The public technical colleges are putting out a framework tender to re-equip their automation workshops, and I want us to bid with our own floor-mounted six-axis industrial robot arm. Plan on 300 a year. It has to handle 10 kg at 1,500 mm reach, measured from the floor axis to the wrist centre. Take the load's centre at the tool mounting face, up to 80 mm off the last axis, and lifted at 2 g, so 300 N. They want at least 300 degrees of swing on the floor axis, 130 deg/s or more on the three main axes, 220 on the wrist axes, and 0.1 mm repeatability.

The workshops already have floor plates for four M16 anchors on a 270 mm square, and 220 V drive cabinets standing beside them. Tools fit an ISO 9409-1-40-4-M6 face. Their round process tools also need a socket of 40 mm bore, narrowing to 36 at the front, parallel to the last axis and 80 mm beside it; they bring their own clamps. Two 6 mm air lines have to reach the forearm. It's dusty indoor work, IP50, in a fenced cell to ISO 10218-1. Keep the arm under 180 kg so that a workshop hoist can set it down.

Tenders are scored on upkeep as well as price: college technicians must be able to service it with ordinary hand tools, using standard belts, bearings and seals. This is a mid-priced product, not the cheapest on the list. We have machining, turning, sheet metal, welding, painting and assembly in house, and the usual foundries, forges, moulders, extruders, gear cutters and heat treaters nearby.

# The design

**1. What the load asks of each axis**

The worst case is full stretch. With its centre 115 mm ahead of the wrist centre, the load then lies 1.43 m from the shoulder and 0.81 m from the elbow, so 300 N gives 429 and 243 N m. If the wrist turns the load's 80 mm offset outward, both levers grow by about 27 mm, which adds 8 N m. With the arm's own weight, I estimate that J2 holds 487 N m and J3 163 N m at standstill. If the whole arm also accelerates at 2 g, these triple to 1,461 and 489 N m.

At the wrist, 10 kg at 115 mm forward and 80 mm aside has a 140 mm lever on J5: 13.7 N m. J6 sees 7.8 N m. At 300 N these become 42 and 24 N m.

**2. Reaching 1,500 mm without a balancer**

The shoulder stands 185 mm forward and 445 mm up, the lower arm is 620 mm long, and the forearm runs 685 mm along a line 130 mm above the elbow. At J3's upper limit of 75 degrees the arm is 4 degrees short of straight and still reaches 1,501 mm.

A spring balancer on J2 would save torque, but 487 N m is already below the 600 N m of a medium cycloidal reducer. It would only add a part to service.

The three wrist motors could sit in the forearm's neck. They weigh 4 kg together. Moving them from 170 mm behind the elbow to 250 mm ahead adds 4 × 9.81 × 0.42 = 16 N m, over a quarter of J3's 57 N m rated margin. They go behind, under one hood.

**3. Six drives with 3,000 rpm motors**

| Axis | Motor | Ratio | Rated / peak N m | Speed deg/s |
|---|---|---|---|---|
| J1 | 2 kW | 106.5 | 490 / 1,225 | 163 |
| J2 | 2 kW | 121 | 600 / 1,470 | 148 |
| J3 | 1 kW | 81 | 220 / 490 | 223 |
| J4 | 200 W | 70.8 | 31 / 95 | 250 |
| J5 | 200 W | 66.7 | 25 / 56 | 270 |
| J6 | 200 W | 50 | 16 / 34 | 337 |

The reducer limits J1, J2, J5 and J6. The motor limits J3 (3.2 × 81 × 0.85 = 220) and J4. The main joints use cycloidal reducers and the wrist uses strain-wave units. Their built-in bearings carry the links; only J5 has a second one, a ball bearing on the far side of the fork. Every motor has a brake.

Nine M12 screws on a 114 mm circle hold the arm on J2. At 35 kN each and a friction of 0.15 they pass 2.7 kN m, against J2's peak of 1.47.

**4. Fifteen lines through a turning base**

Twelve motor leads, two hoses and an earth must cross J1. A motor on the axis would push them outside, where 330 degrees of swing would wrap them round the base. So the J1 motor stands to one side and drives a hollow reducer through 22 and 72 teeth. A fixed sleeve lines the middle.

The gear mesh has 0.08 mm of backlash. At the tool that is 0.08 / 72 / 32.54 × 1,616 = 0.055 mm, over half the repeatability allowance.

J1 twists 0.7 m of harness: 236 degrees a metre, against 360 for torsion cable. J2 and J3 bend loops of 750 and 600 mm in corrugated conduit. Clamps aim both loops behind the arm.

**5. A wrist with no cables in it**

Cables through J4 to J6 would wear out where they are hardest to replace. Three concentric shafts carry the drive instead: a 25 mm tube, a 17 mm tube and an 8 mm shaft. Mitre gears, spur gears and a belt finish the way in the wrist.

The 8 mm shaft turns at 337 × 50 / 6 = 2,808 rpm. Held only at its ends, 676 mm apart, it would whirl near 2,100 rpm. A third bearing halfway cures that. I estimate that shaft and tube together then whirl near 5,000 rpm, still to be tested.

**6. Stopping an overrun**

A runaway J1, stretched out and loaded, carries about 350 J. A rigid stop would pass that shock into the castings. Instead a soft steel bar on the turret meets a hard block on the base, buffer first, at 166 degrees, and its 22 × 20 mm finger bends. It bends fully from about 11 kN, takes 17 at most and is then replaced.

J2 and J3 have no hard stops. The safety controller and brakes limit them.

**7. Links that suit 300 a year**

Pressure dies would not pay back at this volume, and weldments would need many pieces to enclose the reducers. Sand castings need only patterns and cores.

- Base: cast iron. Turret: ductile iron, 8 mm barrel wall. No motor has to hold their weight up.
- Lower arm, forearm housing, hood, fork, wrist covers and tilting body: A356.
- The lower arm is a closed box with a 6 mm far wall. An open channel would be simpler to core, but I estimate 17 kN m/rad in twist against 140 closed, to be tested.

**8. The tool end**

The flange carries the standard face, so tools with the standard's pin hole bolt straight on. A removable aluminium fitting, which takes the tool's place on that face, adds the 40 mm socket, 80 mm to the side, and a ring narrows it to 36 mm.

**Making**

- Castings: draft of 1.1 to 1.5 degrees on most walls, and generally 3 mm of stock on machined faces.
- Shafts and spur gears: 42CrMo4. The gears are hobbed and induction-hardened at the teeth.
- Collar rings: turned 6061. Motor plate, bell, conduit box and fitting: milled 6061.
- Belt eccentric: turned 42CrMo4, with its hexagon socket drilled and broached.
- Base skin, rear box and clamps: laser-cut sheet, bent or rolled where the shape needs it.
- Gaskets: cut from cork and foam sheet.
- Bought: motors, reducers, six mitre gears, pulleys, belts, bearings, seals, connectors and conduit fittings.

**Assembly and service**

1. Build up the base with its skin, ring, stop block and sleeve.
2. Fit the J1 reducer to the turret, lower it on and screw it from below.
3. Add the J1 and J2 drives, then the lower arm.
4. Hang on the forearm housing with its J3 drive.
5. Fit collar and J4 reducer, slide in the motor plate with belts and tubes, then the J6 shaft and motor.
6. Fit fork, tilting body, wrist gears, covers, flange and fitting.
7. Lay the harness; close hood and rear box.

Belts J4 and J5 are tensioned by sliding their motors, with the hood off, and checked through a covered window. The J6 belt is set with its wrist cover off: a 2.5 mm hexagon key turns the eccentric, and a 3 mm one tightens its screw. A plain round hole in the eccentric would take a pin spanner, which isn't an ordinary hand tool. Five axes are mastered with a blade in 6 mm slots, and J5 with a 5 mm pin.

**Check against the brief**

- 10 kg and 300 N: the rated torques hold the load. With only the payload at 2 g and its offset turned outward, J2 needs about 780 of 1,470 N m and J3 about 335 of 490. With the whole arm at 2 g in that pose, J2 has no margin left and J3 would need about 497, just over its peak. The brief asks 2 g of the load only, and the links swing with less, so the current limits stay and the controller must accelerate more gently wherever either axis would pass its peak. Whether the load still gets its 2 g at full stretch has to be worked out from the links' inertia, then tested. At the wrist, 300 N leaves 14 of J5's 56 N m and 10 of J6's 34 for the wrist's own parts.
- Reach: met, 1,501 mm.
- Swing: met, 330 degrees.
- Speed: met; the slowest main axis does 148 deg/s and the slowest wrist axis 250.
- Repeatability 0.1 mm: not shown. J1's gear mesh alone can take 0.055, so the lost motion of all six drives must be added up before the test.
- Mass under 180 kg: open. The design figure is 150 kg, but my link-by-link estimate of 164 leaves only 9%, so the model's volumes must be summed and the first arm gets weighed. The turret has three M12 eyebolt threads for the hoist.
- Floor pattern: met, four 18 mm holes on a 270 mm square. Tool face and socket: met, one at a time.
- 220 V: met by all six motors; the colleges must still tell us whether their drives suit the encoders. Air lines: met, two 6 mm hoses to the hood.
- IP50: to be tested, once the 0.3 mm gaps between rear box and base get a gasket, which isn't in the model yet.
- ISO 10218-1: to be assessed with the cabinet, since J2 and J3 rely on its safety functions.
- Hand tools: missed in part. Pressed bearings need a puller or a press. I ask the colleges whether a puller and a bench press count as ordinary tools in their workshops.
- Standard wear parts: met for belts, bearings and shaft seals. The flat gaskets are cut to our own shapes, so we must supply them as spares. The J4 pulley is bored to order, but it isn't a wear part.
- Mid price: not costed. Motors, reducers and castings need quotes for 300 a year before we bid.

Trade-offs; the last two stay open until the controller's limits are written and proved:

- Changing the J4 or J5 belt means taking off the hood, the J6 motor and the motor plate.
- Each of the six mitre gears needs shims chosen from measured pieces.
- Below −78 degrees on J3 the controller must keep the wrist off the turret and base.
- Below −99 degrees on J5, J6 must first turn the offset fitting clear of the fork.

design.py (build123d, millimetres) builds the pieces and their assembly, and ends with product, the parts list, where each made piece names the folder of its shop programs. Its other words: bodies: what moves as one, the first standing still; joins: how the copies of a body hold; joints: a tree, each at 0 in the pose drawn; couples: gears, screws, belts and cables; cables: drawn only; order: each copy with the way it comes from, and how far; show: about six seconds of the product at work; stands: false if it is held, hung or bolted down; mounted: what a wall, door or bench holds; carries: the load of its use; yearly: how many are made in a year; spec: the ratings, loads, sizes and flows of such a product; drives: what moves each axis; tools: tool points with their payload. Part 1 of 5:

FILE: design.py
"""A six-axis industrial arm for 10 kg and 1,500 mm."""

import math
from bisect import bisect
from functools import cache
from itertools import accumulate
from typing import NamedTuple

from build123d import *


# ---------------------------------------------------------------- axes and pose
shoulder_x, shoulder_z = 185, 445
arm_length = 620
forearm_rise, forearm_length = 130, 685
tool_length = 115
j2_pose, j3_pose, j4_pose, j5_pose, j6_pose = 14, -52, -6, 50, 10  # from arm upright, forearm square, wrist straight
draft, least_draft = 1.5, 1.1  # on the walls of the sand castings
stock = 3  # on cast faces that are machined
lead = 0.5  # lead-in of seats and spigots
grip = 0.012  # a seat is so much under a bearing ring that has one shoulder only
pilot_play = 0.03  # in the turret's four large seats, ground since the boring head ends at 100
milled_play = 0.07  # in the other seats over 100, which are finished by circle-milling
slip = 0.04  # comes off a spigot or a shaft that slides in
bond = 0.03  # play of a seat that takes retaining compound
slide = 0.02  # comes off a shaft that its hubs and bearings slide onto
edge_break = 0.5  # round the cut faces of the large castings
diamond_land = 0.3  # of its diameter: what a diamond pin bears on at each side
diamond_grip = 0.02  # its shank, p6, is so much over its hole
zero_slot_wide = 6  # mastering: at an axis's zero a gauge lies in the slots of both links


class Motor(NamedTuple):
    frame: int
    spigot: int
    spigot_high: int
    bolt_circle: int
    bolt_hole: float
    shaft: int
    shaft_long: int
    key: int
    flange: int
    stator: int  # stator, brake and encoder end so far behind the flange face
    brake: int
    encoder: int
    cap: int
    power_socket: tuple  # across, out from the axis, behind the flange face
    signal_socket: tuple
    seal: tuple = ()


class Cycloid(NamedTuple):
    flange: int
    pilot: int
    carrier: int
    hollow: int
    case_from: int  # lengths count from the output face
    flange_from: int
    flange_to: int
    length: int
    case_bolts: tuple  # size, circle, count
    output_bolts: tuple  # size, circle, degrees apart in each group of three
    seal: tuple
    dowel: int


class Socket(NamedTuple):
    size: tuple
    cutout: tuple
    screws: tuple
    spot: tuple
    pins: tuple  # each field: middle, pitch, columns, rows, diameter


class Gear(NamedTuple):
    module: float
    teeth: int

    @property
    def radius(self):
        return self.module * self.teeth / 2

    @property
    def tip(self):
        return self.module * (self.teeth + 2)


class Mitre(NamedTuple):
    module: int
    face: float
    hub: int
    nose: float
    mounting: int  # apex to the back face
    screw: int
    screw_at: int
    shim: int  # the pack behind it, which sets the mesh
    teeth: int = 20

    @property
    def seat(self):
        """From the apex to the bearing."""
        return self.mounting + self.shim


class Pulley(NamedTuple):
    pitch: int
    teeth: int
    wide: int
    belt: int

    @property
    def radius(self):
        return self.pitch * self.teeth / 2 / math.pi - {3: 0.38, 5: 0.57}[self.pitch]  # HTD pitch line offset


# ---------------------------------------------------------------- catalogue units
large_motor = Motor(130, 110, 5, 145, 9, 22, 45, 6, 14, 125, 165, 212, 86, (0, 95, 102), (0, 72, 188), (114, 2))
elbow_motor = Motor(80, 70, 3, 90, 6.6, 19, 35, 6, 10, 105, 145, 175, 70, (-10, 42, 85), (10, 42, 160), (72, 1.5))
wrist_motor = Motor(60, 50, 3, 70, 5.5, 14, 30, 5, 8, 70, 104, 128, 54, (-8, 31, 88), (8, 31, 116))
j1_reducer = Cycloid(222, 182, 160, 48, 6, 42, 64, 78, (10, 206, 8), (10, 134, 30), (186, 2), 10)
j2_reducer = Cycloid(184, 150, 140, 25, 8, 22, 44, 66, (8, 168, 16), (12, 114, 30), (152, 2), 10)
j3_reducer = Cycloid(134, 110, 104, 21, 8, 20, 40, 62, (5, 124, 16), (10, 88, 30), (112, 1.5), 8)
cycloid_ratios = {"j1": 32.54, "j2": 121, "j3": 81}
wave_ratio = 50
bearings = {"6811": (55, 72, 9), "6808": (40, 52, 7), "3805": (25, 37, 10), "6903": (17, 30, 7), "3903": (17, 30, 10), "6803": (17, 26, 5), "6900": (10, 22, 6), "688": (8, 16, 5), "MR148": (8, 14, 4), "MR128": (8, 12, 3.5)}
large_mitre = Mitre(2, 8, 30, 12.8, 34, 4, 30, 2)
small_mitre = Mitre(1, 4.5, 16, 9.2, 22, 3, 17, 1)
shim_sizes = {8: 10, 10: 16, 17: 24}  # outside, by shaft: a shim bears on its bearing's inner ring alone
circlip_size, snap_ring_size = (16.2, 2.4, 1), (38.2, 2.3, 1.5)  # DIN 471 17 and SB 37: groove, width, thickness
groove_play = 0.1
wave_spring_size, wave_spring_free, wave_spring_fitted, waves = (24.8, 29.6, 0.4), 3.3, 2, 3  # bore, outside, strip; 67 N as fitted, 51 N a millimetre
motor_pulley, j4_pulley, wrist_pulley = Pulley(5, 24, 13, 9), Pulley(5, 34, 13, 9), Pulley(3, 30, 12, 9)
pulley_hub = 9
htd_gaps = {3: (2, 1.3, 2.6), 5: (3.2, 2.2, 4.2)}  # width, depth and mouth, by pitch
key_play = 0.3
shaft_keys, key_long = {8: (2, 1.2), 10: (3, 1.8), 17: (3, 1.4), 25: (3, 1.4)}, 6  # DIN 6885 key and its seat's depth, by shaft; shallower in the two tubes
input_from, draw_bolt = 25, 6  # tip of a cycloidal reducer's input gear, and the screw that draws it onto its motor shaft

# ---------------------------------------------------------------- base
foot_side, foot_thick, foot_corner, foot_edge = 330, 20, 30, 1.5
anchor_square, anchor_hole = 270, 18  # M16 anchors
drum_d, drum_top, drum_wall = 315, 211, 7
deck_z, deck_under, deck_boss = 180, 164, 172  # seat of the J1 reducer
dish_d, deck_rim, deck_hole, drain_circle, drain_d = 254, 3, 32, 212, 8
outlet_angle, outlet_z, outlet_d, outlet_rib, outlet_hole, outlet_seal = 120, 171, 6, 20, 12, (8, 2)  # way out for the grease of J1
neck_wide, neck_back, neck_pad_from = 200, -165, -126
neck_hole, neck_hole_z, neck_wall = 52, 104, 13  # way for the harness
skin_thick, skin_inside, skin_bottom, skin_gap, skin_tab_end, skin_bend = 1, 158, 21, 0.5, -139, 2
skin_screw_x, skin_screw_z, skin_screw_pitch, skin_foot_z = -132, 34, 54, 28
skin_foot_angles = (-90, 0, 90)
skin_slot = 7.5  # takes up the scatter of the cast drum
ring_d, ring_top, ring_bore, ring_pilot, ring_pilot_high = 325, 243, 248, 262, 4
ring_bolt_circle, ring_edge, ring_play, j1_zero_angle = 286, 0.3, 0.12, -10
stop_tip, stop_wide, stop_high, stop_corner, stop_z = 187, 20, 27, 3, 227.5
stop_foot, stop_foot_x, stop_fillet, stop_play = (22, 92), 138, 8.5, 0.4  # let into the ring
stop_pin, stop_pins, stop_screws, stop_holes_x = 12, 72, 36, 138  # through the ring into the base
stop_pin_play = 0.1  # in ring, block and bar, so that any of them goes over both its dowels
nameplate_size, nameplate_z, nameplate_angle, nameplate_corner, nameplate_bow = (146, 59, 1), 111, -48, 10, 4  # rating plate, left blank
box_thick, box_bend = 2, 2
box_front = -152
box_gap, box_play, box_hole = 0.3, 0.2, 5  # to the base, across it, and for its screws: room for the welding
box_top = drum_top + box_gap + box_thick
box_outline = [(-163, box_top), (-235, box_top), (-305, 76), (-294, 50), (-252, 21), (neck_back - box_gap, 21)]
box_screw_x, box_screw_z, box_screw_pitch = -158.5, 61, 54
panel_size, panel_thick, panel_window, panel_corner, panel_screws = (184, 132), 5, (156, 108), 5, (172, 118)
power_socket = Socket((140, 43, 29), (112, 35), (130, 32), (0, 27), ((-33, 15, 2, 4, 4), (0, 5, 4, 5, 2.5), (33, 5, 3, 4, 1.6)))  # size 24B housing
signal_socket = Socket((113, 43, 29), (86, 35), (103, 32), (-14, -27), ((0, 6, 12, 6, 1.6),))  # size 16B housing
air_spots, earth_spot = [(62, -20), (62, -42)], (62, -2)
board_size, board_screws, board_spot, board_posts = (70, 44, 1.6), (60, 34), (-212, 82), 8
board_hole, board_cell_x, board_feed_x = 3.2, 22, -20  # its screw holes and two sockets
battery_size, battery_screws, battery_spot = (58, 34, 22), 70, (-210, 150)
sleeve_d, sleeve_bore, sleeve_flange, sleeve_flange_thick, sleeve_top = 45, 40, 60, 4, 312
sleeve_play, sleeve_collar, sleeve_seal, seal_stretch = 0.1, 12, (44, 2), 0.4  # the collar seals in the reducer's hollow
bush_bore, bush_long, bush_flange, bush_mouth = 36, 11, 56, 7  # bell mouths at both ends of the sleeve
bonding_z, bonding_screws = 180, 120  # earth points on the back of the base

# ---------------------------------------------------------------- turret
turret_d, turret_under, turret_rim = 332, 244, 260
dome_foot, dome_waist, dome_top, dome_wall = (156, 267), (135, 292), (117, 366), 8  # radius, height
well_floor, gear_room_d, gear_room_top, gear_roof = 271, 160, 287, 305
block_back, block_long, block_wide, block_top, block_step = -160, 92, 128, 375, 320
barrel_d, barrel_long, barrel_wall = 226, 164, 8
web_thick, web_blend, web_front, web_toe, web_heel, far_web_heel = 20, 8, 115, (146, 281), (-82, 362), (56, 350)
zero_pad, rim_pad = (24, 56, 5), (16, 3, 14)
# An overrun of J1 at full speed, reach and load brings 350 J. The stop bar's finger takes it by bending, at 17 kN and 26 degrees at most, and is then replaced.
stop_bar_x, stop_bar_head, stop_bar_thick = -165, (88, 32), 20  # its seat on the turret's step; its head
stop_finger, stop_finger_foot = 22, 216
stop_bar_pin, stop_bar_pins, stop_bar_screws, stop_bar_wall = 16, 62, 26, 14  # the dowels take its moment, with 110 MPa of shear
buffer_size, buffer_z = (20, 20), 228.5
faced_d = 324  # what is machined of the underside
eye_spots, eye_seat, eye_boss = [(185, -8, 557.5), (-138, 35, 374), (0, -98, 365)], 30, 34  # for DIN 580 M12 eyebolts, round the centre of mass
well_drain_d, well_drain_angles = 8, (45, 168)
drain_notch, drain_notch_r = 16, 141  # cast into the dome's slope, so that the drill of the first drain starts square
elbow_spot, elbow_turn = (-125, -32), -72
j1_wheel, j1_pinion, j1_motor_angle = Gear(2, 72), Gear(2, 22), 105
j1_wheel_z, j1_wheel_wide, j1_hub_d, j1_hub_top, j1_hub_bolts = 268, 16, 86, 270, 72
j1_pinion_z, j1_pinion_wide, j1_pinion_hub = 265, 20, (38, 14)
j1_seal, j5_tube_seal, wrist_seal = (45, 58, 7), (17, 28, 7), (8, 14, 4)  # DIN 3760
ring_gap = 1  # keeps a seal, or the floor of a seat, off the ring of a bearing that turns
j1_bearing_z, j1_bearing_relief = 286, 68  # the shoulder outside the relief bears on the outer ring alone
j1_plug_radius, j1_plug_angles, sleeve_cored = 54, (200, 310), 40
j2_cable_spot = (84, 318)  # way through the dome for the leads of both motors
j2_bush_y, j2_bush_long, j2_bush_lane = 66, 40, 7
turret_clamp_spot, turret_clamp_turn, turret_clamp_pad = (22, 400), 15, 3  # on the inside of the near web
j2_output_y, j2_motor_y, j2_plug_radius = -88, 40, 88

# ---------------------------------------------------------------- lower arm
arm_lower_d, arm_upper_d = 202, 151
arm_waist = [(125, 81), (260, 69), (410, 64), (535, 65)]  # along the arm, half its width
arm_outer = [(-110, -152), (0, -158), (100, -183), (180, -201), (290, -212), (410, -206), (535, -186), (620, -165), (705, -143)]
arm_inner = [(-110, -92), (0, -96), (100, -112), (180, -133), (290, -146), (410, -146), (535, -132), (620, -120), (705, -109)]
arm_edge, arm_rim, arm_pocket, arm_web, arm_wall, arm_rib = 7, 21, 13, 9, 10, 8
arm_lower_face, arm_upper_face = -84, -104
arm_lower_recess, arm_upper_recess = (154, -110), (112, -129)  # diameter, floor
arm_reliefs = (84, 60)  # cast hollow inside each ring of screws
arm_pad_size, arm_pads, arm_pad_screws = (64, 16), [(178, -207), (400, -215)], 48
arm_rib_fork = (430, 560, 26)  # the rib splits from, to, half its spread
arm_far_wall, arm_core_d = 6, 26  # closes the arm to a box; holes for the prints of its core
arm_core_spots = [(0, 290), (0, 500), *((side * arm_pad_screws / 2, z) for z, _ in arm_pads for side in (-1, 1))]
arm_spot_faces, spot_face_deep = (26, 21), 2  # under the washers of the output screws
clamp_x, clamp_turn, clamp_spots, clamp_pad_floor = -36, 75, [(250, -135), (340, -141)], -149  # along the arm, seat; turned to lead both loops out behind it
clamp_screws, clamp_wide, clamp_inside, clamp_long, clamp_thick, clamp_bend = 66, 24, (44, 42), 80, 1.5, 1.5
liner_lip, liner_squeeze, lead_squeeze = 2, 0.6, 0.4  # the liner is so much higher than its clamp, and tighter than each lead
arm_earth_spot = (42, -143, 345)

# ---------------------------------------------------------------- forearm
seam_x, hood_back, neck_end = -135, -300, 377
foam_thick, hood_gap = 3, 2  # the hood's posts hold the gap, and squeeze its gasket by a third
rear_stock = 5.5  # takes in the bridge that the casting is first clamped by
housing_rows = [(seam_x - rear_stock, -108, 108, -55, 62, 6), (-25, -108, 108, -55, 62, 5.5), (30, -99, 99, -56, 62, 4.5), (80, -81, 81, -57, 62, 3.2),
                (130, -66, 66, -58, 61, 2.4), (190, -59, 59, -58, 59, 2), (neck_end + stock, -58, 58, -58, 58, 2)]
hood_rows = [(hood_back, -104, 104, -51, 58, 6), (seam_x + stock, -108, 108, -55, 62, 6)]
housing_wall, hood_wall, hood_edge, hood_post_seat = 6, 5, 14, 4
elbow_d, elbow_face, keel_wide, keel_edge, keel_blend = 172, -102, 104, 9, 6
belly_z, gusset_tip = -121, (180, -27)
hood_belly = [(-184, -119), (-220, -88), (-262, -36)]
hood_grooves, hood_groove = 31, (9, 5)  # off the middle; radius, depth
housing_pads = [(-80, 81, 69), (-80, -81, 69), (125, 0, 71), (360, 0, 70)]  # x, y, top
housing_pad_size, housing_pad_screws = (32, 20), 16
neck_lug, keel_screw_spot = (7, 10, 5), (-124, -100)
window_x, window_cover, window_land, window_corner, window_thick = -50, (108, 128), 12, 6, 2  # over the belts of J4 and J5
window_floor, window_frame, window_ways = 59, 51, [(-38, 60, 104), (-72, 40, 56)]  # for the hand, and between the plate's bosses
hood_pins, hood_pin_z, hood_lug, hood_pin_hole = 160, 50, 14, 5.3  # the dowels only guide the hood
j3_output_y, j3_motor_y, j3_plug_radius = -108, 10, 58
harness_hole, harness_x, elbow_hole, elbow_hole_z = 36, -113, 22, -82
keel_flange, keel_fitting_size, keel_fitting_screws = (44, 76, 5), (43, 30), 58  # takes the conduit of the J3 loop, and clamps the grommet
side_pad_y, side_plate, side_box, side_corner = -109, (-296, -149, 64, 13), (66, 56), 3
side_air, side_screw_edge, side_tail_screws = [-250, -276], 7, 44
plate_front, plate_thick, plate_screws, plate_pin = -95, 12, (84, 74), (54, 38)
plate_outline = [(96, 31, 6), (62, 49, 6), (-62, 49, 6), (-96, 31, 6), (-96, -31, 6), (-62, -47, 6), (62, -47, 6), (96, -31, 6)]
j4_centres, j5_centres, belt_slack = 64.5, 65, 1.5  # each belt is set by sliding its motor
plate_step, plate_step_from, bell_long, bell_bore, bell_corner = 5, 33, 48, 34, 4
post_d, post_square = 10, (44, 74)
j5_belt_x, j4_belt_x, j4_pulley_hub = -92.5, -79, 40
tube_way = 26  # clears the J4 tube
j4_tube, j5_tube, j6_shaft = (25, 20, -70, 430), (17, 12.2, -108, 572), (8, 0, -122, 588)  # outside, bore, from, to
coupling_size, coupling_x, coupling_screws = (25, 32), -142, (-134, -116)
steady_x = 230  # a bearing halves the span of the J6 shaft, which then whirls together with the J5 tube at 5,000 rpm and runs at 2,810
bell_spigot_long = 2.5  # seats the wave spring
bell_floor = 2  # stands clear of the coupling's front hub
mitre_key_back = 0.8  # from its set screw: leaves a wall between the key seat and the bearing seat in the end of the J5 tube
bearing_cap_size, bearing_cap_circle, bearing_cap_nip = (45, 26, 2), 37, 0.1  # clamps the front bearing of the J5 tube
collar_d, collar_joints = 115, (415, 470, 510)
collar_gap = 0.3  # leaves the screws to clamp the J4 reducer's flange
collar_pilot, collar_bolt_circle, collar_port_x, collar_port_angle = 64, 80, 397, 17
j4_flange, j4_nose, j4_output = (110, 410, 435), (60, 404), (84, 423, 473)  # diameter, then places along the forearm
j4_hub, j4_cam = (36, 391), (44, 417, 455)
j4_case_circle, j4_output_circle = 102, 70

# ---------------------------------------------------------------- wrist, measured from its centre
fork_back, fork_nose, cross_x = -175, 46, -90
ear_outline, ear_x = (192, 116, 50), -40
ear_gap, ear_near, ear_far = 84, -66, 52
throat = [(-88, 60), (-62, 22)]
fork_screw_seat = -135
cover_rim, cover_high, cover_wall, cover_inset, cover_slope = 7, 17.5, 3.5, 9, 25
gasket_thick, gasket_fitted = 1, 0.8
cover_stock = 2
cover_spots = [(x, z) for x in (-44, 44) for z in (-52, 52)] + [(-90, 0), (90, 0)]
j5_flange, j5_output, j5_case_circle, j5_output_circle = (90, 50, 62), (74, 48, 30), 83, 60
j5_zero_pin, j5_zero_radius = 5, 33  # mastering: a pin goes through the far ear into the tilting body
fork_port_spot, tilt_port_x, tilt_port_turn = (-96, -29), 39, 30  # grease goes in at the top and comes out underneath
fork_neck_x, fork_neck_angles = -152, (53, 88)  # two threads for a dress pack's clip
ear_edge = 4
j5_cam, j5_shoulder, j5_spigot, j5_hub_circle = (46, 40.5, 52.5), 28, 8, 18
input_cap_boss, input_cap_rim, input_cap_lip = 45, 3, (34, 1)  # carries the bearing of the wave generator and its wheel
j5_pinion, j5_idler, j5_wheel = Gear(1.5, 30), Gear(1.5, 28), Gear(1.5, 40)
side_gear_y, side_gear_wide, idler_pin_d, idler_pin_deep = 69, 8, 8, 12
cross_sleeve_d, cross_flange, cross_circle = 44, (64, 8), 54
trunnion_spigot, trunnion_circle, wrist_belt_y = 24, 31, 53
roller_rise, roller_throw, roller_shoulder = 14.2, 2, (19.5, 2)  # on an eccentric, which sets the J6 belt
roller_socket = (-5, 2.5, 3)  # for the hexagon key that turns the eccentric: off its middle, across flats, depth
tilt_barrel, tilt_wide, tilt_neck, tilt_long = 82, 80, 78, 66
tilt_gear_room = 34
j6_pilot, j6_case_circle, j6_output, j6_output_circle = (58, 44), 69, (44, 91), 17
j6_pin_circle = 34
flange_d, flange_face, flange_pilot, flange_circle, flange_pin = 50, 105, 25, 40, 6  # ISO 9409-1-40-4-M6
fitting_d, fitting_from, fitting_reach, fitting_pocket, torch_d = 96, 75, 80, 82, 40
tool_ring_size, tool_ring_circle = (92, 10), 74
tool_ring_spigot, flange_pilot_deep = 56, 10

# ---------------------------------------------------------------- harness: each lead's diameter and its place in the bundle
large_leads = [(9, -4.7, 13.8), (6, -11.9, 10.5), (9, 4.7, 13.8), (6, 11.9, 10.5)]  # power and signal of J1 and J2
small_leads = [(7.5, 0, 6.7), (6, 7.2, 6.2), (7.5, 3.9, 0), (6, 10.8, 0), (7.5, 0, -6.7), (6, 7.2, -6.2), (7.5, -3.9, 0), (6, -7.2, 6.2)]  # of J3 to J6
air_hoses, earth_lead = [(6, -7.2, -6.2), (6, -10.8, 0)], (4, 12, -4.9)
bundle_shift, entry_spread = -4.5, 1.2  # the shift centres all fifteen; they stand further apart where they are gripped
loop_conduit, wear_ring = 34.5, (50, 24)  # corrugated polyurethane, NW 29, and the rings that snap onto it
elbow_leads = [(7.5, -3, 0), (6, 4, 0)]  # where those of J3 leave the keel
dome_lanes = [(-1, 1), (-1, -1), (1, -1), (1, 1)]

# ---------------------------------------------------------------- ISO screws: pitch, clearance, counterbore, head, hexagon
screw_sizes = {3: (0.5, 3.4, 6, 5.5, 2.5), 4: (0.7, 4.5, 7.5, 7, 3), 5: (0.8, 5.5, 9.5, 8.5, 4), 6: (1, 6.6, 11, 10, 5),
               8: (1.25, 9, 14, 13, 6), 10: (1.5, 11, 17.5, 16, 8), 12: (1.75, 13.5, 20, 18, 10)}
clinch_sizes = {3: (4.2, 6.3, 1.5), 4: (5.4, 7.9, 2)}  # self-clinching nuts: hole, body, height
washer_sizes = {4: (4.3, 9, 0.8), 5: (5.3, 10, 1), 10: (10.5, 20, 2), 12: (13, 24, 2.5)}  # ISO 7089: bore, outside, thickness
washer_thick, lug_thick = washer_sizes[4][2], 1
lock_washer_size = (5.3, 11, 1.2)  # DIN 6796, M5: 1.55 high when free, and flat under its screw
grease_thread, air_thread, conduit_thread = (10, 1), (12, 1), (32, 1.5)  # metric fine: size, pitch
backlash = 0.02  # a gear, in modules: 0.08 in the mesh of J1, which is 0.05 at full reach


# ================================================================ planes, patterns and machined features
def top(z, x=0, y=0):
    return Plane((x, y, z), x_dir=(1, 0, 0), z_dir=(0, 0, 1))


def under(z, x=0, y=0):
    return Plane((x, y, z), x_dir=(1, 0, 0), z_dir=(0, 0, -1))


def near(y, x=0, z=0):
    return Plane((x, y, z), x_dir=(1, 0, 0), z_dir=(0, -1, 0))


def far(y, x=0, z=0):
    return Plane((x, y, z), x_dir=(1, 0, 0), z_dir=(0, 1, 0))


def front(x, y=0, z=0):
    return Plane((x, y, z), x_dir=(0, 1, 0), z_dir=(1, 0, 0))


def back(x, y=0, z=0):
    return Plane((x, y, z), x_dir=(0, 1, 0), z_dir=(-1, 0, 0))


def polar(radius, angle):
    return radius * math.cos(math.radians(angle)), radius * math.sin(math.radians(angle))


def radial(radius, angle, z):
    """A plane on the side of a piece that is round about Z."""
    return Plane((*polar(radius, angle), z), x_dir=(0, 0, 1), z_dir=(*polar(1, angle), 0))


def clamp_seat(x, y, z, turn):
    """The harness passes along its -Y, turned so far from upright toward the front."""
    return far(y, x, z).rotated((0, turn, 0))


def circle(d, count, first=0):
    return [polar(d / 2, first + 360 / count * k) for k in range(count)]


def corners(wide, high, x=0, y=0):
    return [(x + a * wide / 2, y + b * high / 2) for a, b in ((1, 1), (-1, 1), (-1, -1), (1, -1))]


def pair(apart):
    return [(-apart / 2, 0), (apart / 2, 0)]


def threes(d, apart, groups=(60, 180, 300)):
    return [polar(d / 2, group + k * apart) for group in groups for k in (-1, 0, 1)]


def mirrored(spots):
    """The same places on a plane that looks the other way."""
    return [(x, -y) for x, y in spots]


middle = [(0, 0)]


class Holes(NamedTuple):
    """Drilled holes; the plane's normal points out of the metal."""
    name: str
    plane: Plane
    spots: list
    d: float
    depth: float
    through: bool = True
    thread: float = 0
    pitch: float = 0
    thread_depth: float = 0
    sink: float = 0
    sunk: float = 0
    reamed: bool = False
    flat: bool = False
    point: int = 140


class Seat(NamedTuple):
    """A round recess with a flat floor, opened from a hole of diameter cored; above: metal that stands over its plane."""
    name: str
    plane: Plane
    d: float
    depth: float
    cored: float = 0
    fit: bool = True
    above: float = 0


class Flat(NamedTuple):
    """A milled face, wide x high, or round if high is 0; hole: what is left alone in the middle."""
    name: str
    plane: Plane
    wide: float
    high: float = 0
    cutter: float = 63
    over: float = stock
    hole: float = 0


def tapped(name, plane, spots, size, depth, through=False, pitch=0):
    pitch = pitch or screw_sizes[size][0]
    return Holes(name, plane, spots, round(size - pitch + 0.01, 1), depth if through else depth + 3 * pitch, through, size, pitch, depth)


def port(name, plane, spots, thread, depth):
    return tapped(name, plane, spots, thread[0], depth, through=True, pitch=thread[1])


def clearance(name, plane, spots, size, depth, sunk=0):
    return Holes(name, plane, spots, screw_sizes[size][1], depth, sink=screw_sizes[size][2] * bool(sunk), sunk=sunk)


def clinched(name, plane, spots, size, depth):
    return Holes(name, plane, spots, clinch_sizes[size][0], depth)


def reamed(name, plane, spots, d, depth, through=False):
    return Holes(name, plane, spots, d, depth, through, reamed=True)


def grease_way(name, plane, size, thread_depth, depth):
    """A drilling with a set screw for a plug."""
    return tapped(name, plane, middle, size, thread_depth)._replace(depth=depth, point=118)


def zero_slot(plane, radius, angle, long):
    """A mastering slot in a rim: open from the radius outward, and so long from the plane."""
    return Flat("mastering slot", Plane(plane.location * Rot(0, 0, angle) * Pos(radius + zero_slot_wide, 0, -long)), 2 * zero_slot_wide, zero_slot_wide, cutter=5, over=long)


def machine(*features):
    """Cuts holes, seats and flats out of the part that is being built."""
    for f in features:
        if isinstance(f, Flat):
            with BuildSketch(f.plane) as swept:
                RectangleRounded(f.wide, f.high, f.cutter / 2 - 0.01) if f.high else Circle(f.wide / 2)
                if f.hole:
                    Circle(f.hole / 2, mode=Mode.SUBTRACT)
            extrude(swept.sketch, f.over + 0.3, dir=f.plane.z_dir, mode=Mode.SUBTRACT)
            continue
        r = f.d / 2
        if isinstance(f, Seat):
            mouth = [(r + lead, f.above + 0.3), (r + lead, 0), (r, -lead)] if f.fit else [(r, f.above + 0.3)]
            side, spots = [*mouth, (r, -f.depth), (0, -f.depth)], middle
        else:
            wide, long = (f.thread / 2, f.thread_depth) if f.thread else (f.sink / 2, f.sunk)
            point = 0 if f.through or f.flat else r / math.tan(math.radians(f.point / 2))
            if f.thread and f.through:
                side = [(wide, 0.3), (wide, -f.depth - 0.3), (0, -f.depth - 0.3)]
            else:
                end = -f.depth - 0.3 * f.through
                side = [*([(wide, 0.3), (wide, -long), (r, -long)] if wide else [(r, 0.3)]), (r, end), (0, end - point)]
            spots = f.spots
        cutter = Solid.revolve(Face(Wire.make_polygon([(a, 0, b) for a, b in [(0, side[0][1]), *side]])), 360, Axis.Z)
        add([cutter.moved(f.plane.location * Pos(x, y)) for x, y in spots], mode=Mode.SUBTRACT)


class Turned(NamedTuple):
    """A piece that is round about Z: steps of (diameter, where it ends), outside and inside, from start upward."""
    start: float
    outside: list
    inside: list = ()
    edge: float = lead


def contour(steps, start, edge, way):
    """The (radius, z) of a row of steps, with a chamfer on each edge that stands out; way is 1 outside and -1 inside."""
    points = []
    for k, (d, end) in enumerate(steps):
        r, long = d / 2, end - start
        for z, other, inward in ((start, k - 1, 1), (end, k + 1, -1)):
            drop = way * (r - steps[other][0] / 2) if 0 <= other < len(steps) else 3 * edge
            c = min(edge, drop / 2, long / 3) if d else 0
            points += [(r - way * c, z), (r, z + inward * c)][::inward] if c >= 0.15 else [(r, z)]
        start = end
    return points


def half_section(piece):
    inside = piece.inside or [(0, piece.outside[-1][1])]
    return polygon(Plane.XZ, contour(piece.outside, piece.start, piece.edge, 1) + contour(inside, piece.start, piece.edge, -1)[::-1])


def turned_piece(blank, *features):
    with BuildPart() as piece:
        revolve(half_section(blank), Axis.Z)
        machine(*features)
    return piece.part


def polygon(plane, points):
    """A face through (x, y) or (x, y, corner radius)."""
    face = Face(Wire.make_polygon([p[:2] for p in points]))
    for x, y, r in (p for p in points if len(p) > 2):
        face = face.fillet_2d(r, [face.vertices().sort_by_distance((x, y, 0))[0]])
    return plane.from_local_coords(face if face.normal_at().Z > 0 else -face)


def disc(plane, d):
    return Face(Wire.make_circle(d / 2, plane))


def oblong(plane, wide, high, r=0):
    return polygon(plane, [(*p, r) if r else p for p in corners(wide, high)])


def blend(part, radius, where=lambda p: True):
    """Fillets the inside corner that the last feature left."""
    fillet([edge for edge in part.edges(Select.NEW) if where(edge.center())], radius)


def cut_face(part, plane):
    """The largest face that a piece has in the plane."""
    return max((face for face in part.faces().filter_by(plane) if abs(plane.to_local_coords(face.center()).Z) < 0.01), key=lambda face: face.area)


def break_edges(part, *planes):
    """Chamfers the outline of the cut face in each plane."""
    for plane in planes:
        chamfer(cut_face(part, plane).outer_wire().edges(), edge_break)


def drafted_box(x0, x1, y0, y1, high):
    """A box from -high to high, with draft both ways from z = 0."""
    grow = lambda z: 2 * (high - abs(z)) * math.tan(math.radians(draft))
    return Solid.make_loft([oblong(top(z, (x0 + x1) / 2, (y0 + y1) / 2), x1 - x0 + grow(z), y1 - y0 + grow(z)).outer_wire() for z in (-high, 0, high)], ruled=True)


def tangent(point, centre, r, side):
    """Where a line from point touches a circle."""
    dx, dy = point[0] - centre[0], point[1] - centre[1]
    x, y = polar(r, math.degrees(math.atan2(dy, dx) + side * math.acos(r / math.hypot(dx, dy))))
    return centre[0] + x, centre[1] + y


def toothed(gear, z):
    """The outline of an involute spur gear, 20 degrees, with a tooth on +X."""
    base, root, tip = gear.radius * math.cos(math.radians(20)), gear.radius - 1.25 * gear.module, gear.tip / 2
    roll = lambda r: math.tan(a := math.acos(min(1, base / r))) - a
    half = lambda r: math.degrees((math.pi / 2 - backlash) / gear.teeth + roll(gear.radius) - roll(r))
    flank, pitch, edges = (max(base, root), gear.radius, tip), 360 / gear.teeth, []
    for a in (k * pitch for k in range(gear.teeth)):
        at = lambda r, side, a=a: (*polar(r, a + side * half(r)), z)
        edges += [Edge.make_three_point_arc(*(at(r, side) for r in flank)) for side in (-1, 1)]
        edges += [Edge.make_line(at(root, side), at(base, side)) for side in (-1, 1) if base > root]
        edges += [Edge.make_line(at(tip, -1), at(tip, 1)), Edge.make_line(at(root, 1), at(root, -1, a + pitch))]
    face = Face(Wire.combine(edges)[0])
    return face if face.normal_at().Z > 0 else -face


def meshed(gear, turned, toward, other):
    """How far the other gear is turned to mesh with one that has it in the direction toward."""
    return toward + 180 + ((toward - turned) * gear.teeth / 360 + 0.5) * 360 / other.teeth


def strip(points, thick, bend):
    """The outline of bent sheet whose outer face runs through points, turning left."""
    ways = [(Vector(*b) - Vector(*a)).normalized() for a, b in zip(points, points[1:])]
    lefts = [Vector(-w.Y, w.X) for w in ways]
    shifts = [(a + b) * (thick / (1 + a.dot(b))) for a, b in zip([lefts[0], *lefts], [*lefts, lefts[-1]])]
    inner = [(p[0] + s.X, p[1] + s.Y) for p, s in zip(points, shifts)]
    turns_left = [a.cross(b).Z > 0 for a, b in zip(ways, ways[1:])]
    face = lambda row, left: [row[0], *((*p, bend + thick * (t == left)) for p, t in zip(row[1:], turns_left)), row[-1]]
    return face(points, True) + face(inner, False)[::-1]


# ================================================================ lofted bodies
def section(x, y0, y1, z0, z1, n, slope):
    """The outline across X at x. n: 2 is an ellipse, 6 nearly square. Both halves lean in from z = 0 by slope, the draft."""
    y, half, edges = (y0 + y1) / 2, (y1 - y0) / 2, []
    for high in (z1, z0):
        lean = min(slope * abs(high), 0.6 * half)
        turns = [k * math.pi / 400 for k in range(401)]
        rise = [abs(math.sin(t)) ** (2 / n) if 0 < k < 400 else 0 for k, t in enumerate(turns)]
        fine = [Vector(x, y + (half - lean * r) * math.copysign(abs(math.cos(t)) ** (2 / n), math.cos(t)), high * r) for t, r in zip(turns, rise)]
        run = [0, *accumulate((b - a).length for a, b in zip(fine, fine[1:]))]
        spots = [(bisect(run, s := run[-1] * k / 16) - 1, s) for k in range(1, 16)]
        points = [fine[0], *(fine[i] + (fine[i + 1] - fine[i]) * ((s - run[i]) / (run[i + 1] - run[i])) for i, s in spots), fine[-1]]
        ways = [Vector(0, -lean, way * high).normalized() * (run[-1] / 16) for way in (1, -1)]
        edges.append(Edge.make_spline(points, ways, parameters=list(range(17)), scale=False))
    return Wire(edges)


def even(rows, count):
    """Rows at even steps, on curves that pass through the given ones and never overshoot them."""
    steps = [math.hypot(b[0] - a[0], max(abs(v - u) for u, v in zip(a[1:5], b[1:5]))) for a, b in zip(rows, rows[1:])]
    rates = [[(v - u) / h for u, v in zip(a, b)] for a, b, h in zip(rows, rows[1:], steps)]
    slopes = [rates[0], *([2 * p * q / (p + q) if p * q > 0 else 0 for p, q in zip(a, b)] for a, b in zip(rates, rates[1:])), rates[-1]]
    out = []
    for i in range(count):
        s, k = i * sum(steps) / (count - 1), 0
        while k < len(steps) - 1 and s > steps[k]:
            s, k = s - steps[k], k + 1
        t, h = s / steps[k], steps[k]
        out.append([(1 + 2 * t) * (1 - t) ** 2 * a + t * (1 - t) ** 2 * h * p + t * t * (3 - 2 * t) * b + t * t * (t - 1) * h * q
                    for a, b, p, q in zip(rows[k], rows[k + 1], slopes[k], slopes[k + 1])])
    return out


def lofted(rows, wall=0, edge=0, past=0):
    """A smooth solid along X through rows (x, y0, y1, z0, z1, n), or with wall the room inside it; edge rounds and closes its first end."""
    rows = [[x, y0 + wall, y1 - wall, z0 + wall, z1 - wall, n] for x, y0, y1, z0, z1, n in rows]
    rows[0][0] += wall if edge else -past
    rows[-1][0] += past
    if edge:
        (x, y0, y1, z0, z1, n), r = rows[0], edge - wall
        rows[:1] = [[x + polar(r, 10)[0] - along, y0 + r - out, y1 - r + out, z0 + r - out, z1 - r + out, n] for along, out in (polar(r, a) for a in range(10, 91, 20))]
    return Solid.make_loft([section(*row, math.tan(math.radians(draft))) for row in even(rows, 40 if edge else 22)])


# ================================================================ base
neck_side = neck_wide / 2
skin_rows = [(0, skin_screw_z + k * skin_screw_pitch) for k in range(4)]
box_rows = [(0, box_screw_z + k * box_screw_pitch) for k in range(3)]
ring_spots = circle(ring_bolt_circle, 6, 30)
j1_output_spots = threes(*j1_reducer.output_bolts[1:])
j1_output_holes = clearance("reducer screws", under(deck_under), j1_output_spots, 10, deck_z - deck_under)
output_pin = lambda reducer: [(reducer.output_bolts[1] / 2, 0)]
base_pin = reamed("reducer dowel", top(deck_z), output_pin(j1_reducer), j1_reducer.dowel, deck_z - deck_under, through=True)
stop_pin_spots, stop_screw_spots = ([(stop_holes_x, y) for y, _ in pair(apart)] for apart in (stop_pins, stop_screws))
base_stop_pins = reamed("stop dowels", top(drum_top), stop_pin_spots, stop_pin, 21)
outlet_radius = j1_reducer.output_bolts[1] / 2
outlet_spot = polar(outlet_radius, outlet_angle)
base_outlet = grease_way("grease outlet", radial(drum_d / 2, outlet_angle, outlet_z), 8, 14, drum_d / 2 - outlet_radius)
base_earth = tapped("earth screws", back(neck_back, z=bonding_z), pair(bonding_screws), 5, neck_wall + 1.5, through=True)
base_work = [
    Flat("foot", under(0), 400, 400),
    Flat("screw seat", under(deck_under), deck_boss + 6, cutter=20, hole=deck_hole - 2),
    j1_output_holes,
    Flat("rim", top(drum_top), 400, 400),
    Seat("ring pilot", top(drum_top), ring_pilot, ring_pilot_high + 1, dish_d - 4),
    Flat("deck", top(deck_z + deck_rim), deck_boss + 8, cutter=20, hole=deck_hole - 2),
    Seat("reducer seat", top(deck_z + deck_rim), j1_reducer.carrier + milled_play, deck_rim, deck_hole),
    Seat("sleeve seat", top(deck_z), sleeve_flange, sleeve_flange_thick, deck_hole),
    Seat("cable way", under(deck_under), sleeve_bore, deck_z - sleeve_flange_thick - deck_under + 1, deck_hole),
    base_pin,
    Holes("grease way", top(deck_z), [outlet_spot], outlet_d, deck_z - outlet_z, through=False, sink=outlet_seal[0] + 2 * outlet_seal[1] + 0.5, sunk=0.78 * outlet_seal[1]),
    base_stop_pins,
    tapped("stop screws", top(drum_top), stop_screw_spots, 8, 16),
    tapped("ring screws", top(drum_top), ring_spots, 6, 12),
    Holes("anchors", under(0), corners(anchor_square, anchor_square), anchor_hole, foot_thick),
    Flat("back", back(neck_back, z=drum_top / 2), 290, 290, over=7),
    Seat("harness hole", back(neck_back, z=neck_hole_z), neck_hole, neck_wall + 3, fit=False),
    base_earth,
    *(f for side, y in ((near, -neck_side), (far, neck_side)) for f in (
        Flat("neck side", side(y, neck_pad_from - 22, skin_bottom + 104.5), 66, 210, cutter=20, over=8),
        tapped("skin screws", side(y, skin_screw_x), [(x, z if y < 0 else -z) for x, z in skin_rows], 4, 8),
        tapped("box screws", side(y, box_screw_x), [(x, z if y < 0 else -z) for x, z in box_rows], 4, 8))),
]
base_drains = Holes("drains", top(deck_z - 2), circle(drain_circle, 6, 30), drain_d, 10)
base_skin_holes = [tapped("skin foot screw", radial(drum_d / 2, a, skin_foot_z), middle, 4, drum_wall + 2, through=True) for a in skin_foot_angles]


base_inside, base_roof = drum_d / 2 - drum_wall, deck_under + 4
base_sole = oblong(top(0), foot_side - 2 * edge_break, foot_side - 2 * edge_break, foot_corner - edge_break)


@cache
def base_outside():
    with BuildPart() as base:
        extrude(oblong(top(-stock), foot_side + 1, foot_side + 1, foot_corner), foot_thick + stock, taper=draft)
        fillet(base.edges().group_by(Axis.Z)[-1], foot_edge)
        extrude(disc(top(foot_thick), drum_d), drum_top + stock - foot_thick, taper=least_draft)
        cast_back, cast_side = neck_back - 2 * stock, neck_side + 2 * stock
        neck = [(cast_back, -cast_side, 4), (neck_pad_from, -cast_side, 4), (neck_pad_from + 8, -neck_side + 12),
                (neck_pad_from + 8, neck_side - 12), (neck_pad_from, cast_side, 4), (cast_back, cast_side, 4)]
        extrude(polygon(top(-stock), neck), drum_top + 2 * stock, taper=least_draft)
        dish = [(0, drum_top + stock), (dish_d / 2, drum_top + stock), (dish_d / 2 - 2, deck_z - 2, 6), (deck_boss / 2 + 3, deck_z - 2), (deck_boss / 2, deck_z + deck_rim + stock),
                (deck_hole / 2 + 2, deck_z + deck_rim + stock), (deck_hole / 2, deck_under - stock), (0, deck_under - stock)]
        revolve(polygon(Plane.XZ, dish), Axis.Z, mode=Mode.SUBTRACT)
    return base.part


@cache
def base_room():
    """Open underneath."""
    with BuildPart() as room:
        extrude(oblong(top(-stock, neck_back + 55), 90, neck_wide - 34, 12), drum_top - 18, taper=least_draft)
        extrude(disc(top(base_roof), dish_d + 20), drum_top - base_roof, mode=Mode.SUBTRACT)
        revolve(polygon(Plane.XZ, [(0, -stock), (base_inside + 0.5, -stock), (base_inside - 3.5, drum_top - 19, 4), (dish_d / 2 + 9, drum_top - 19, 4), (dish_d / 2 + 6, base_roof, 10),
                                   (deck_boss / 2 + 2, base_roof), (deck_boss / 2, deck_under - stock), (0, deck_under - stock)]), Axis.Z)
        extrude(oblong(top(deck_z + 2, stop_holes_x + 4), stop_foot[0] + 4, stop_foot[1] + 10), 20, mode=Mode.SUBTRACT)
        extrude(oblong(top(deck_under - 1, (deck_boss + drum_d) / 4 - 2), (drum_d - deck_boss) / 2, outlet_rib).rotate(Axis.Z, outlet_angle), 32, mode=Mode.SUBTRACT)
    return room.part


@cache
def base_casting():
    with BuildPart() as base:
        add(base_outside())
        add(base_room(), mode=Mode.SUBTRACT)
    return base.part


def make_base():
    with BuildPart() as base:
        add(base_casting())
        machine(base_drains, *base_work, *base_skin_holes, base_outlet)
        with BuildPart(mode=Mode.SUBTRACT):  # chamfer round the sole
            extrude(oblong(top(0), 2 * foot_side, 2 * foot_side), stock)
            extrude(base_sole, stock, taper=-45, mode=Mode.SUBTRACT)
    return base.part


# the skin leaves its circle in a small bend, and lies on the neck with a tab
skin_knee = neck_side + skin_thick + skin_bend
skin_wrap = 180 - math.degrees(math.asin(skin_knee / (skin_inside + skin_thick + skin_bend)))
skin_knee_x = polar(skin_inside + skin_thick + skin_bend, skin_wrap)[0]
skin_tab_holes = [clearance("tab screws", side(y, skin_screw_x), [(x, z if y < 0 else -z) for x, z in skin_rows], 4, skin_thick)
                  for side, y in ((near, -neck_side - skin_thick), (far, neck_side + skin_thick))]
skin_foot_holes = [clearance("foot screw", radial(skin_inside + skin_thick, a, skin_foot_z), middle, 4, skin_thick) for a in skin_foot_angles]


def make_base_skin():
    with BuildPart() as skin:
        with BuildSketch(top(skin_bottom)):
            with BuildLine():
                for r, y, bend in ((skin_inside, neck_side, skin_bend + skin_thick), (skin_inside + skin_thick, neck_side + skin_thick, skin_bend)):
                    ThreePointArc(polar(r, -skin_wrap), (r, 0), polar(r, skin_wrap))
                    for side in (1, -1):
                        RadiusArc(polar(r, side * skin_wrap), (skin_knee_x, side * y), side * bend)
                        Line((skin_knee_x, side * y), (skin_tab_end, side * y))
                for side in (1, -1):
                    Line((skin_tab_end, side * neck_side), (skin_tab_end, side * (neck_side + skin_thick)))
            make_face()
        extrude(amount=drum_top - skin_gap - skin_bottom, dir=(0, 0, 1))
        for holes in skin_tab_holes + skin_foot_holes:
            with BuildSketch(holes.plane):
                with Locations(*holes.spots):
                    SlotOverall(skin_slot, holes.d, rotation=0 if holes in skin_tab_holes else 90)
            extrude(amount=2 * skin_thick, both=True, mode=Mode.SUBTRACT)
        machine(Holes("grease outlet", radial(skin_inside + skin_thick, outlet_angle, outlet_z), middle, outlet_hole, 2 * skin_thick))
    return skin.part


nameplate_wrap = math.degrees(nameplate_size[0] / (skin_inside + skin_thick))


def bowed(plane, long):
    """The nameplate's outline, with arched top and bottom."""
    high = nameplate_size[1] / 2
    with BuildSketch(plane, mode=Mode.PRIVATE) as outline:
        with BuildLine():
            arcs = [ThreePointArc((side * long / 2, side * (high - nameplate_bow)), (0, side * high), (-side * long / 2, side * (high - nameplate_bow))) for side in (1, -1)]
            Line(arcs[0] @ 1, arcs[1] @ 0)
            Line(arcs[1] @ 1, arcs[0] @ 0)
        make_face()
    return outline.sketch.face()


def make_nameplate():
    _, high, thick = nameplate_size
    r = skin_inside + skin_thick
    with BuildPart() as plate:
        revolve(oblong(near(0, r + thick / 2), thick, high + 2).rotate(Axis.Z, -nameplate_wrap / 2), Axis.Z, nameplate_wrap)
        extrude(bowed(front(0), 2 * polar(r + thick, nameplate_wrap / 2)[1] + 0.2), 2 * r, dir=(1, 0, 0), mode=Mode.INTERSECT)
        split(bisect_by=Plane.XY, keep=Keep.BOTTOM)
        fillet(plate.edges().filter_by(lambda edge: edge.length < 2 * thick and edge.center().Z < -1), nameplate_corner)
        mirror(about=Plane.XY)
    return plate.part


stop_floor, stop_root = stop_z - stop_high / 2, stop_foot_x + stop_foot[0] / 2
ring_holes = clearance("ring screws", top(ring_top), ring_spots, 6, ring_top - drum_top, sunk=12)
ring_inside = Seat("bore", top(ring_top), ring_bore, ring_top - drum_top + ring_pilot_high + stock + 0.5, ring_bore - 2 * stock, fit=False)
ring_work = [
    Flat("top", top(ring_top), ring_d + 30, hole=ring_bore - 14),
    ring_holes,
    Flat("pilot end", under(drum_top - ring_pilot_high), ring_d + 30, hole=ring_bore - 14),
    *(Flat(name, top(stop_floor, x), long + stop_play, wide + stop_play, cutter=12, over=ring_top - stop_floor) for name, x, long, wide in (
        ("stop pocket", stop_foot_x, *stop_foot), ("fillet room", stop_root, 2 * stop_fillet, stop_wide + 2 * stop_fillet), ("stop slot", ring_d / 2, 24, stop_wide))),
    reamed("stop dowels", top(stop_floor), stop_pin_spots, stop_pin + stop_pin_play, stop_floor - drum_top, through=True),
    clearance("stop screws", top(stop_floor), stop_screw_spots, 8, stop_floor - drum_top),
    zero_slot(top(ring_top), ring_d / 2 - 3, j1_zero_angle, 10),
]


@cache
def ring_casting():
    low, high = drum_top - ring_pilot_high - stock, ring_top + stock
    with BuildPart() as ring:
        revolve(polygon(Plane.XZ, [(ring_bore / 2 - stock, low), (ring_d / 2 + stock, low), (ring_d / 2 + stock - 1, high), (ring_bore / 2 - stock + 1, high)]), Axis.Z)
    return ring.part


def make_top_ring():
    with BuildPart() as ring:
        add(ring_casting())
        revolve(half_section(Turned(drum_top - ring_pilot_high, [(ring_pilot - ring_play, drum_top), (ring_d, ring_top)], edge=ring_edge)), Axis.Z, mode=Mode.INTERSECT)
        machine(*ring_work, ring_inside)
    return ring.part


stop_half = [(stop_tip, stop_wide / 2, stop_corner), (stop_root, stop_wide / 2, stop_fillet), (stop_root, stop_foot[1] / 2, 6), (stop_root - stop_foot[0], stop_foot[1] / 2, 6)]
stop_outline = stop_half + [(x, -y, r) for x, y, r in stop_half[::-1]]
stop_holes = clearance("screws", top(stop_high), stop_screw_spots, 8, stop_high, sunk=9)
stop_pin_holes = reamed("dowels", top(stop_high), stop_pin_spots, stop_pin + stop_pin_play, stop_high, through=True)


def make_stop_block():
    with BuildPart() as block:
        extrude(polygon(Plane.XY, stop_outline), stop_high)
        machine(stop_holes, stop_pin_holes)
    return block.part


sleeve_foot = deck_z - sleeve_flange_thick
cable_sleeve = Turned(sleeve_foot, [(sleeve_flange - slip, deck_z - sleeve_play), (j1_reducer.hollow - sleeve_play, deck_z + sleeve_collar), (sleeve_d, sleeve_top)], [(sleeve_bore, sleeve_top)])
sleeve_seal_z = deck_z + sleeve_collar / 2 + 1
sleeve_groove = (j1_reducer.hollow - 1.6 * sleeve_seal[1], sleeve_seal_z - 0.675 * sleeve_seal[1], sleeve_seal_z + 0.675 * sleeve_seal[1])  # squeezes its O-ring by a fifth


def ring_groove(root, start, end):
    revolve(polygon(Plane.XZ, [(root / 2, start), (root, start), (root, end), (root / 2, end)]), Axis.Z, mode=Mode.SUBTRACT)


def bore_groove(root, start, end):
    extrude(disc(top(start), root), end - start, mode=Mode.SUBTRACT)


def make_cable_sleeve():
    with BuildPart() as sleeve:
        add(turned_piece(cable_sleeve))
        ring_groove(*sleeve_groove)
    return sleeve.part


# ---------------------------------------------------------------- rear box
slope_top, slope_foot = (Vector(x, 0, z) for x, z in box_outline[1:3])
panel_plane = Plane((slope_top + slope_foot) / 2, x_dir=(0, -1, 0), z_dir=Vector(0, -1, 0).cross(slope_top - slope_foot))
box_panel_holes = clinched("panel nuts", panel_plane, corners(*panel_screws), 4, box_thick)
box_wide = neck_wide + box_play


def make_box_wrapper():
    with BuildPart() as wrapper:
        extrude(polygon(near(box_wide / 2), strip(box_outline, box_thick, box_bend)), box_wide)
        extrude(oblong(panel_plane, *panel_window, panel_corner), -box_thick, mode=Mode.SUBTRACT)
        machine(box_panel_holes)
    return wrapper.part


box_side_outline = [(box_front, box_outline[0][1]), *((*p, box_bend + box_thick) for p in box_outline[1:-1]), (box_front, box_outline[-1][1])]

box_side_holes = Holes("box screws", top(box_thick, box_screw_x), box_rows, box_hole, box_thick)
board_post_holes = clearance("board posts", top(box_thick, *board_spot), corners(*board_screws), 3, box_thick)
battery_holes = clinched("battery nuts", top(box_thick, *battery_spot), pair(battery_screws), 3, box_thick)


def make_box_side():
    with BuildPart() as side:
        extrude(polygon(Plane.XY, box_side_outline), box_thick)
        machine(box_side_holes)
    return side.part


def make_battery_side():
    with BuildPart() as side:
        add(make_box_side())
        extrude(oblong(top(0, *battery_spot), battery_size[0] + 1, battery_size[1] + 1, 2), box_thick, mode=Mode.SUBTRACT)
        machine(board_post_holes, battery_holes)
    return side.part


sockets = (power_socket, signal_socket)
panel_holes = clearance("panel screws", top(panel_thick), corners(*panel_screws), 4, panel_thick)
panel_taps = [
    tapped("socket screws", top(panel_thick), [p for socket in sockets for p in corners(*socket.screws, *socket.spot)], 4, panel_thick, through=True),
    port("air couplings", top(panel_thick), air_spots, air_thread, panel_thick),
    tapped("earth screw", top(panel_thick), [earth_spot], 5, panel_thick, through=True),
]


def make_connector_plate():
    with BuildPart() as plate:
        with BuildSketch():
            RectangleRounded(*panel_size, panel_corner)
            for socket in sockets:
                with Locations(socket.spot):
                    RectangleRounded(*socket.cutout, 2, mode=Mode.SUBTRACT)
        extrude(amount=panel_thick)
        machine(panel_holes, *panel_taps)
    return plate.part


def make_battery_board():
    with BuildPart() as board:
        with BuildSketch():
            Rectangle(*board_size[:2])
            with GridLocations(*board_screws, 2, 2):
                Circle(board_hole / 2, mode=Mode.SUBTRACT)
        extrude(amount=board_size[2])
    return board.part


# ================================================================ turret
j1_distance = j1_wheel.radius + j1_pinion.radius
j1_motor_spot = polar(j1_distance, j1_motor_angle)
j1_pad = Plane((*j1_motor_spot, gear_roof), x_dir=(*polar(1, j1_motor_angle), 0), z_dir=(0, 0, 1))
j1_case_turn = j1_motor_angle - 22.5
j1_bearing_top = j1_bearing_z + bearings["6811"][2]
j1_seal_z = j1_bearing_top + ring_gap
barrel_side = barrel_long / 2
j2_flange_y = j2_output_y + j2_reducer.flange_to
shoulder = lambda side, y: side(y, shoulder_x, shoulder_z)
j1_plug_spots = [polar(j1_plug_radius, a) for a in j1_plug_angles]
j1_plugs = port("grease ports", top(gear_roof), j1_plug_spots, grease_thread, gear_roof - gear_room_top)
j1_plug_seats = Holes("port seats", top(gear_roof + stock), j1_plug_spots, 16, stock, through=False, flat=True)
j2_plugs = port("grease ports", shoulder(far, j2_motor_y), circle(2 * j2_plug_radius, 2, 90), grease_thread, 12)
stop_bar_z = block_step - stop_bar_head[1] / 2
stop_bar_seat = back(stop_bar_x, z=stop_bar_z)
turret_stop_pins = reamed("stop bar dowels", stop_bar_seat, pair(stop_bar_pins), stop_bar_pin, stop_bar_wall, through=True)
well_drains = [Holes("well drain", radial(turret_d / 2 + 8, angle, well_floor + 1 + well_drain_d / 2), middle, well_drain_d, 48) for angle in well_drain_angles]
turret_clamp_y = web_thick - barrel_side + turret_clamp_pad
j2_zero_radius = barrel_d / 2 + zero_pad[2] - 4
turret_clamp_taps = tapped("clamp screws", clamp_seat(turret_clamp_spot[0], turret_clamp_y, turret_clamp_spot[1], turret_clamp_turn), pair(clamp_screws), 5, 10)
turret_work = [  # seats and tapped holes
    Flat("underside", under(turret_under), faced_d + 5, cutter=20, hole=160),
    Seat("J1 reducer seat", under(turret_under), j1_reducer.pilot + pilot_play, 15, j1_reducer.pilot - 8),
    Flat("bearing face", under(j1_bearing_z), 96, cutter=20, hole=30),
    Seat("wheel bearing seat", under(j1_bearing_z), bearings["6811"][1] - grip, bearings["6811"][2], sleeve_cored),
    Seat("inner ring relief", under(j1_bearing_top), j1_bearing_relief, ring_gap, sleeve_cored, fit=False),
    Seat("seal seat", under(j1_seal_z), j1_seal[1], j1_seal[2], sleeve_cored),
    Seat("sleeve way", under(j1_seal_z + j1_seal[2]), sleeve_d + 4, 6, sleeve_cored, fit=False),
    tapped("J1 case screws", under(turret_under), circle(*j1_reducer.case_bolts[1:], -j1_case_turn), 10, 20),
    zero_slot(under(turret_under), turret_d / 2 - 1, -j1_zero_angle, rim_pad[2] + 1),
    Flat("J1 motor pad", j1_pad, large_motor.frame + 1, large_motor.frame + 1, cutter=20),
    Seat("J1 motor seat", j1_pad, large_motor.spigot + pilot_play, large_motor.spigot_high + 1, large_motor.spigot - 8),
    tapped("J1 motor screws", j1_pad, circle(large_motor.bolt_circle, 4, 45), 8, 13)._replace(depth=15),
    j1_plugs,
    Seat("conduit seat", top(block_top + 2, *elbow_spot), 48, 3, fit=False),
    port("conduit thread", top(block_top - 1, *elbow_spot), middle, conduit_thread, 10),
    *(f for x, y, z in eye_spots for f in (Seat("eyebolt seat", top(z + 2, x, y), eye_seat, 2, fit=False), tapped("eyebolt", top(z, x, y), middle, 12, 22))),
    zero_slot(shoulder(near, -barrel_side), j2_zero_radius, 90, 14),
    Flat("J2 flange seat", shoulder(near, j2_flange_y), j2_reducer.flange + 6, cutter=20, hole=j2_reducer.pilot - 14),
    Seat("J2 reducer seat", shoulder(near, j2_flange_y), j2_reducer.pilot + pilot_play, 27, j2_reducer.pilot - 8),
    tapped("J2 case screws", shoulder(near, j2_flange_y), circle(*j2_reducer.case_bolts[1:]), 8, 15),
    Flat("J2 motor pad", shoulder(far, j2_motor_y), 196, cutter=20, hole=90),
    Seat("J2 motor seat", shoulder(far, j2_motor_y), large_motor.spigot + pilot_play, 25, large_motor.spigot - 8),
    tapped("J2 motor screws", shoulder(far, j2_motor_y), circle(large_motor.bolt_circle, 4, 45), 8, 14),
    j2_plugs,
    Flat("stop bar seat", stop_bar_seat, 200, 200, over=6),
    turret_stop_pins,
    tapped("stop bar screws", stop_bar_seat, pair(stop_bar_screws), 8, stop_bar_wall, through=True),
]


def reducer_core(axis, reducer, mouth, flange, motor, motor_face, end, inside):
    """The room in a joint's barrel, along Y: the reducer's mouth, the grease chamber, and the motor's recess."""
    pilot_r, spigot_r, ring_r = reducer.pilot / 2 - 4, motor.spigot / 2 - 4, motor.bolt_circle / 2 + 8
    rim = [(0, mouth - 30), (inside - 1, mouth - 30), (inside - 2, flange - stock, 3), (pilot_r, flange - stock), (pilot_r, flange + 23), (inside, flange + 23, 5),
           (inside, motor_face - 11, 5), (ring_r + 3, motor_face - 11), (ring_r, motor_face - 22), (spigot_r, motor_face - 22), (spigot_r, motor_face + stock),
           (inside - 5, motor_face + stock), (inside - 2, motor_face + stock + 3), (inside, end + 30), (0, end + 30)]
    return Solid.revolve(polygon(Plane((axis[0], 0, axis[1])), rim), 360, Axis((axis[0], 0, axis[1]), (0, 1, 0)))
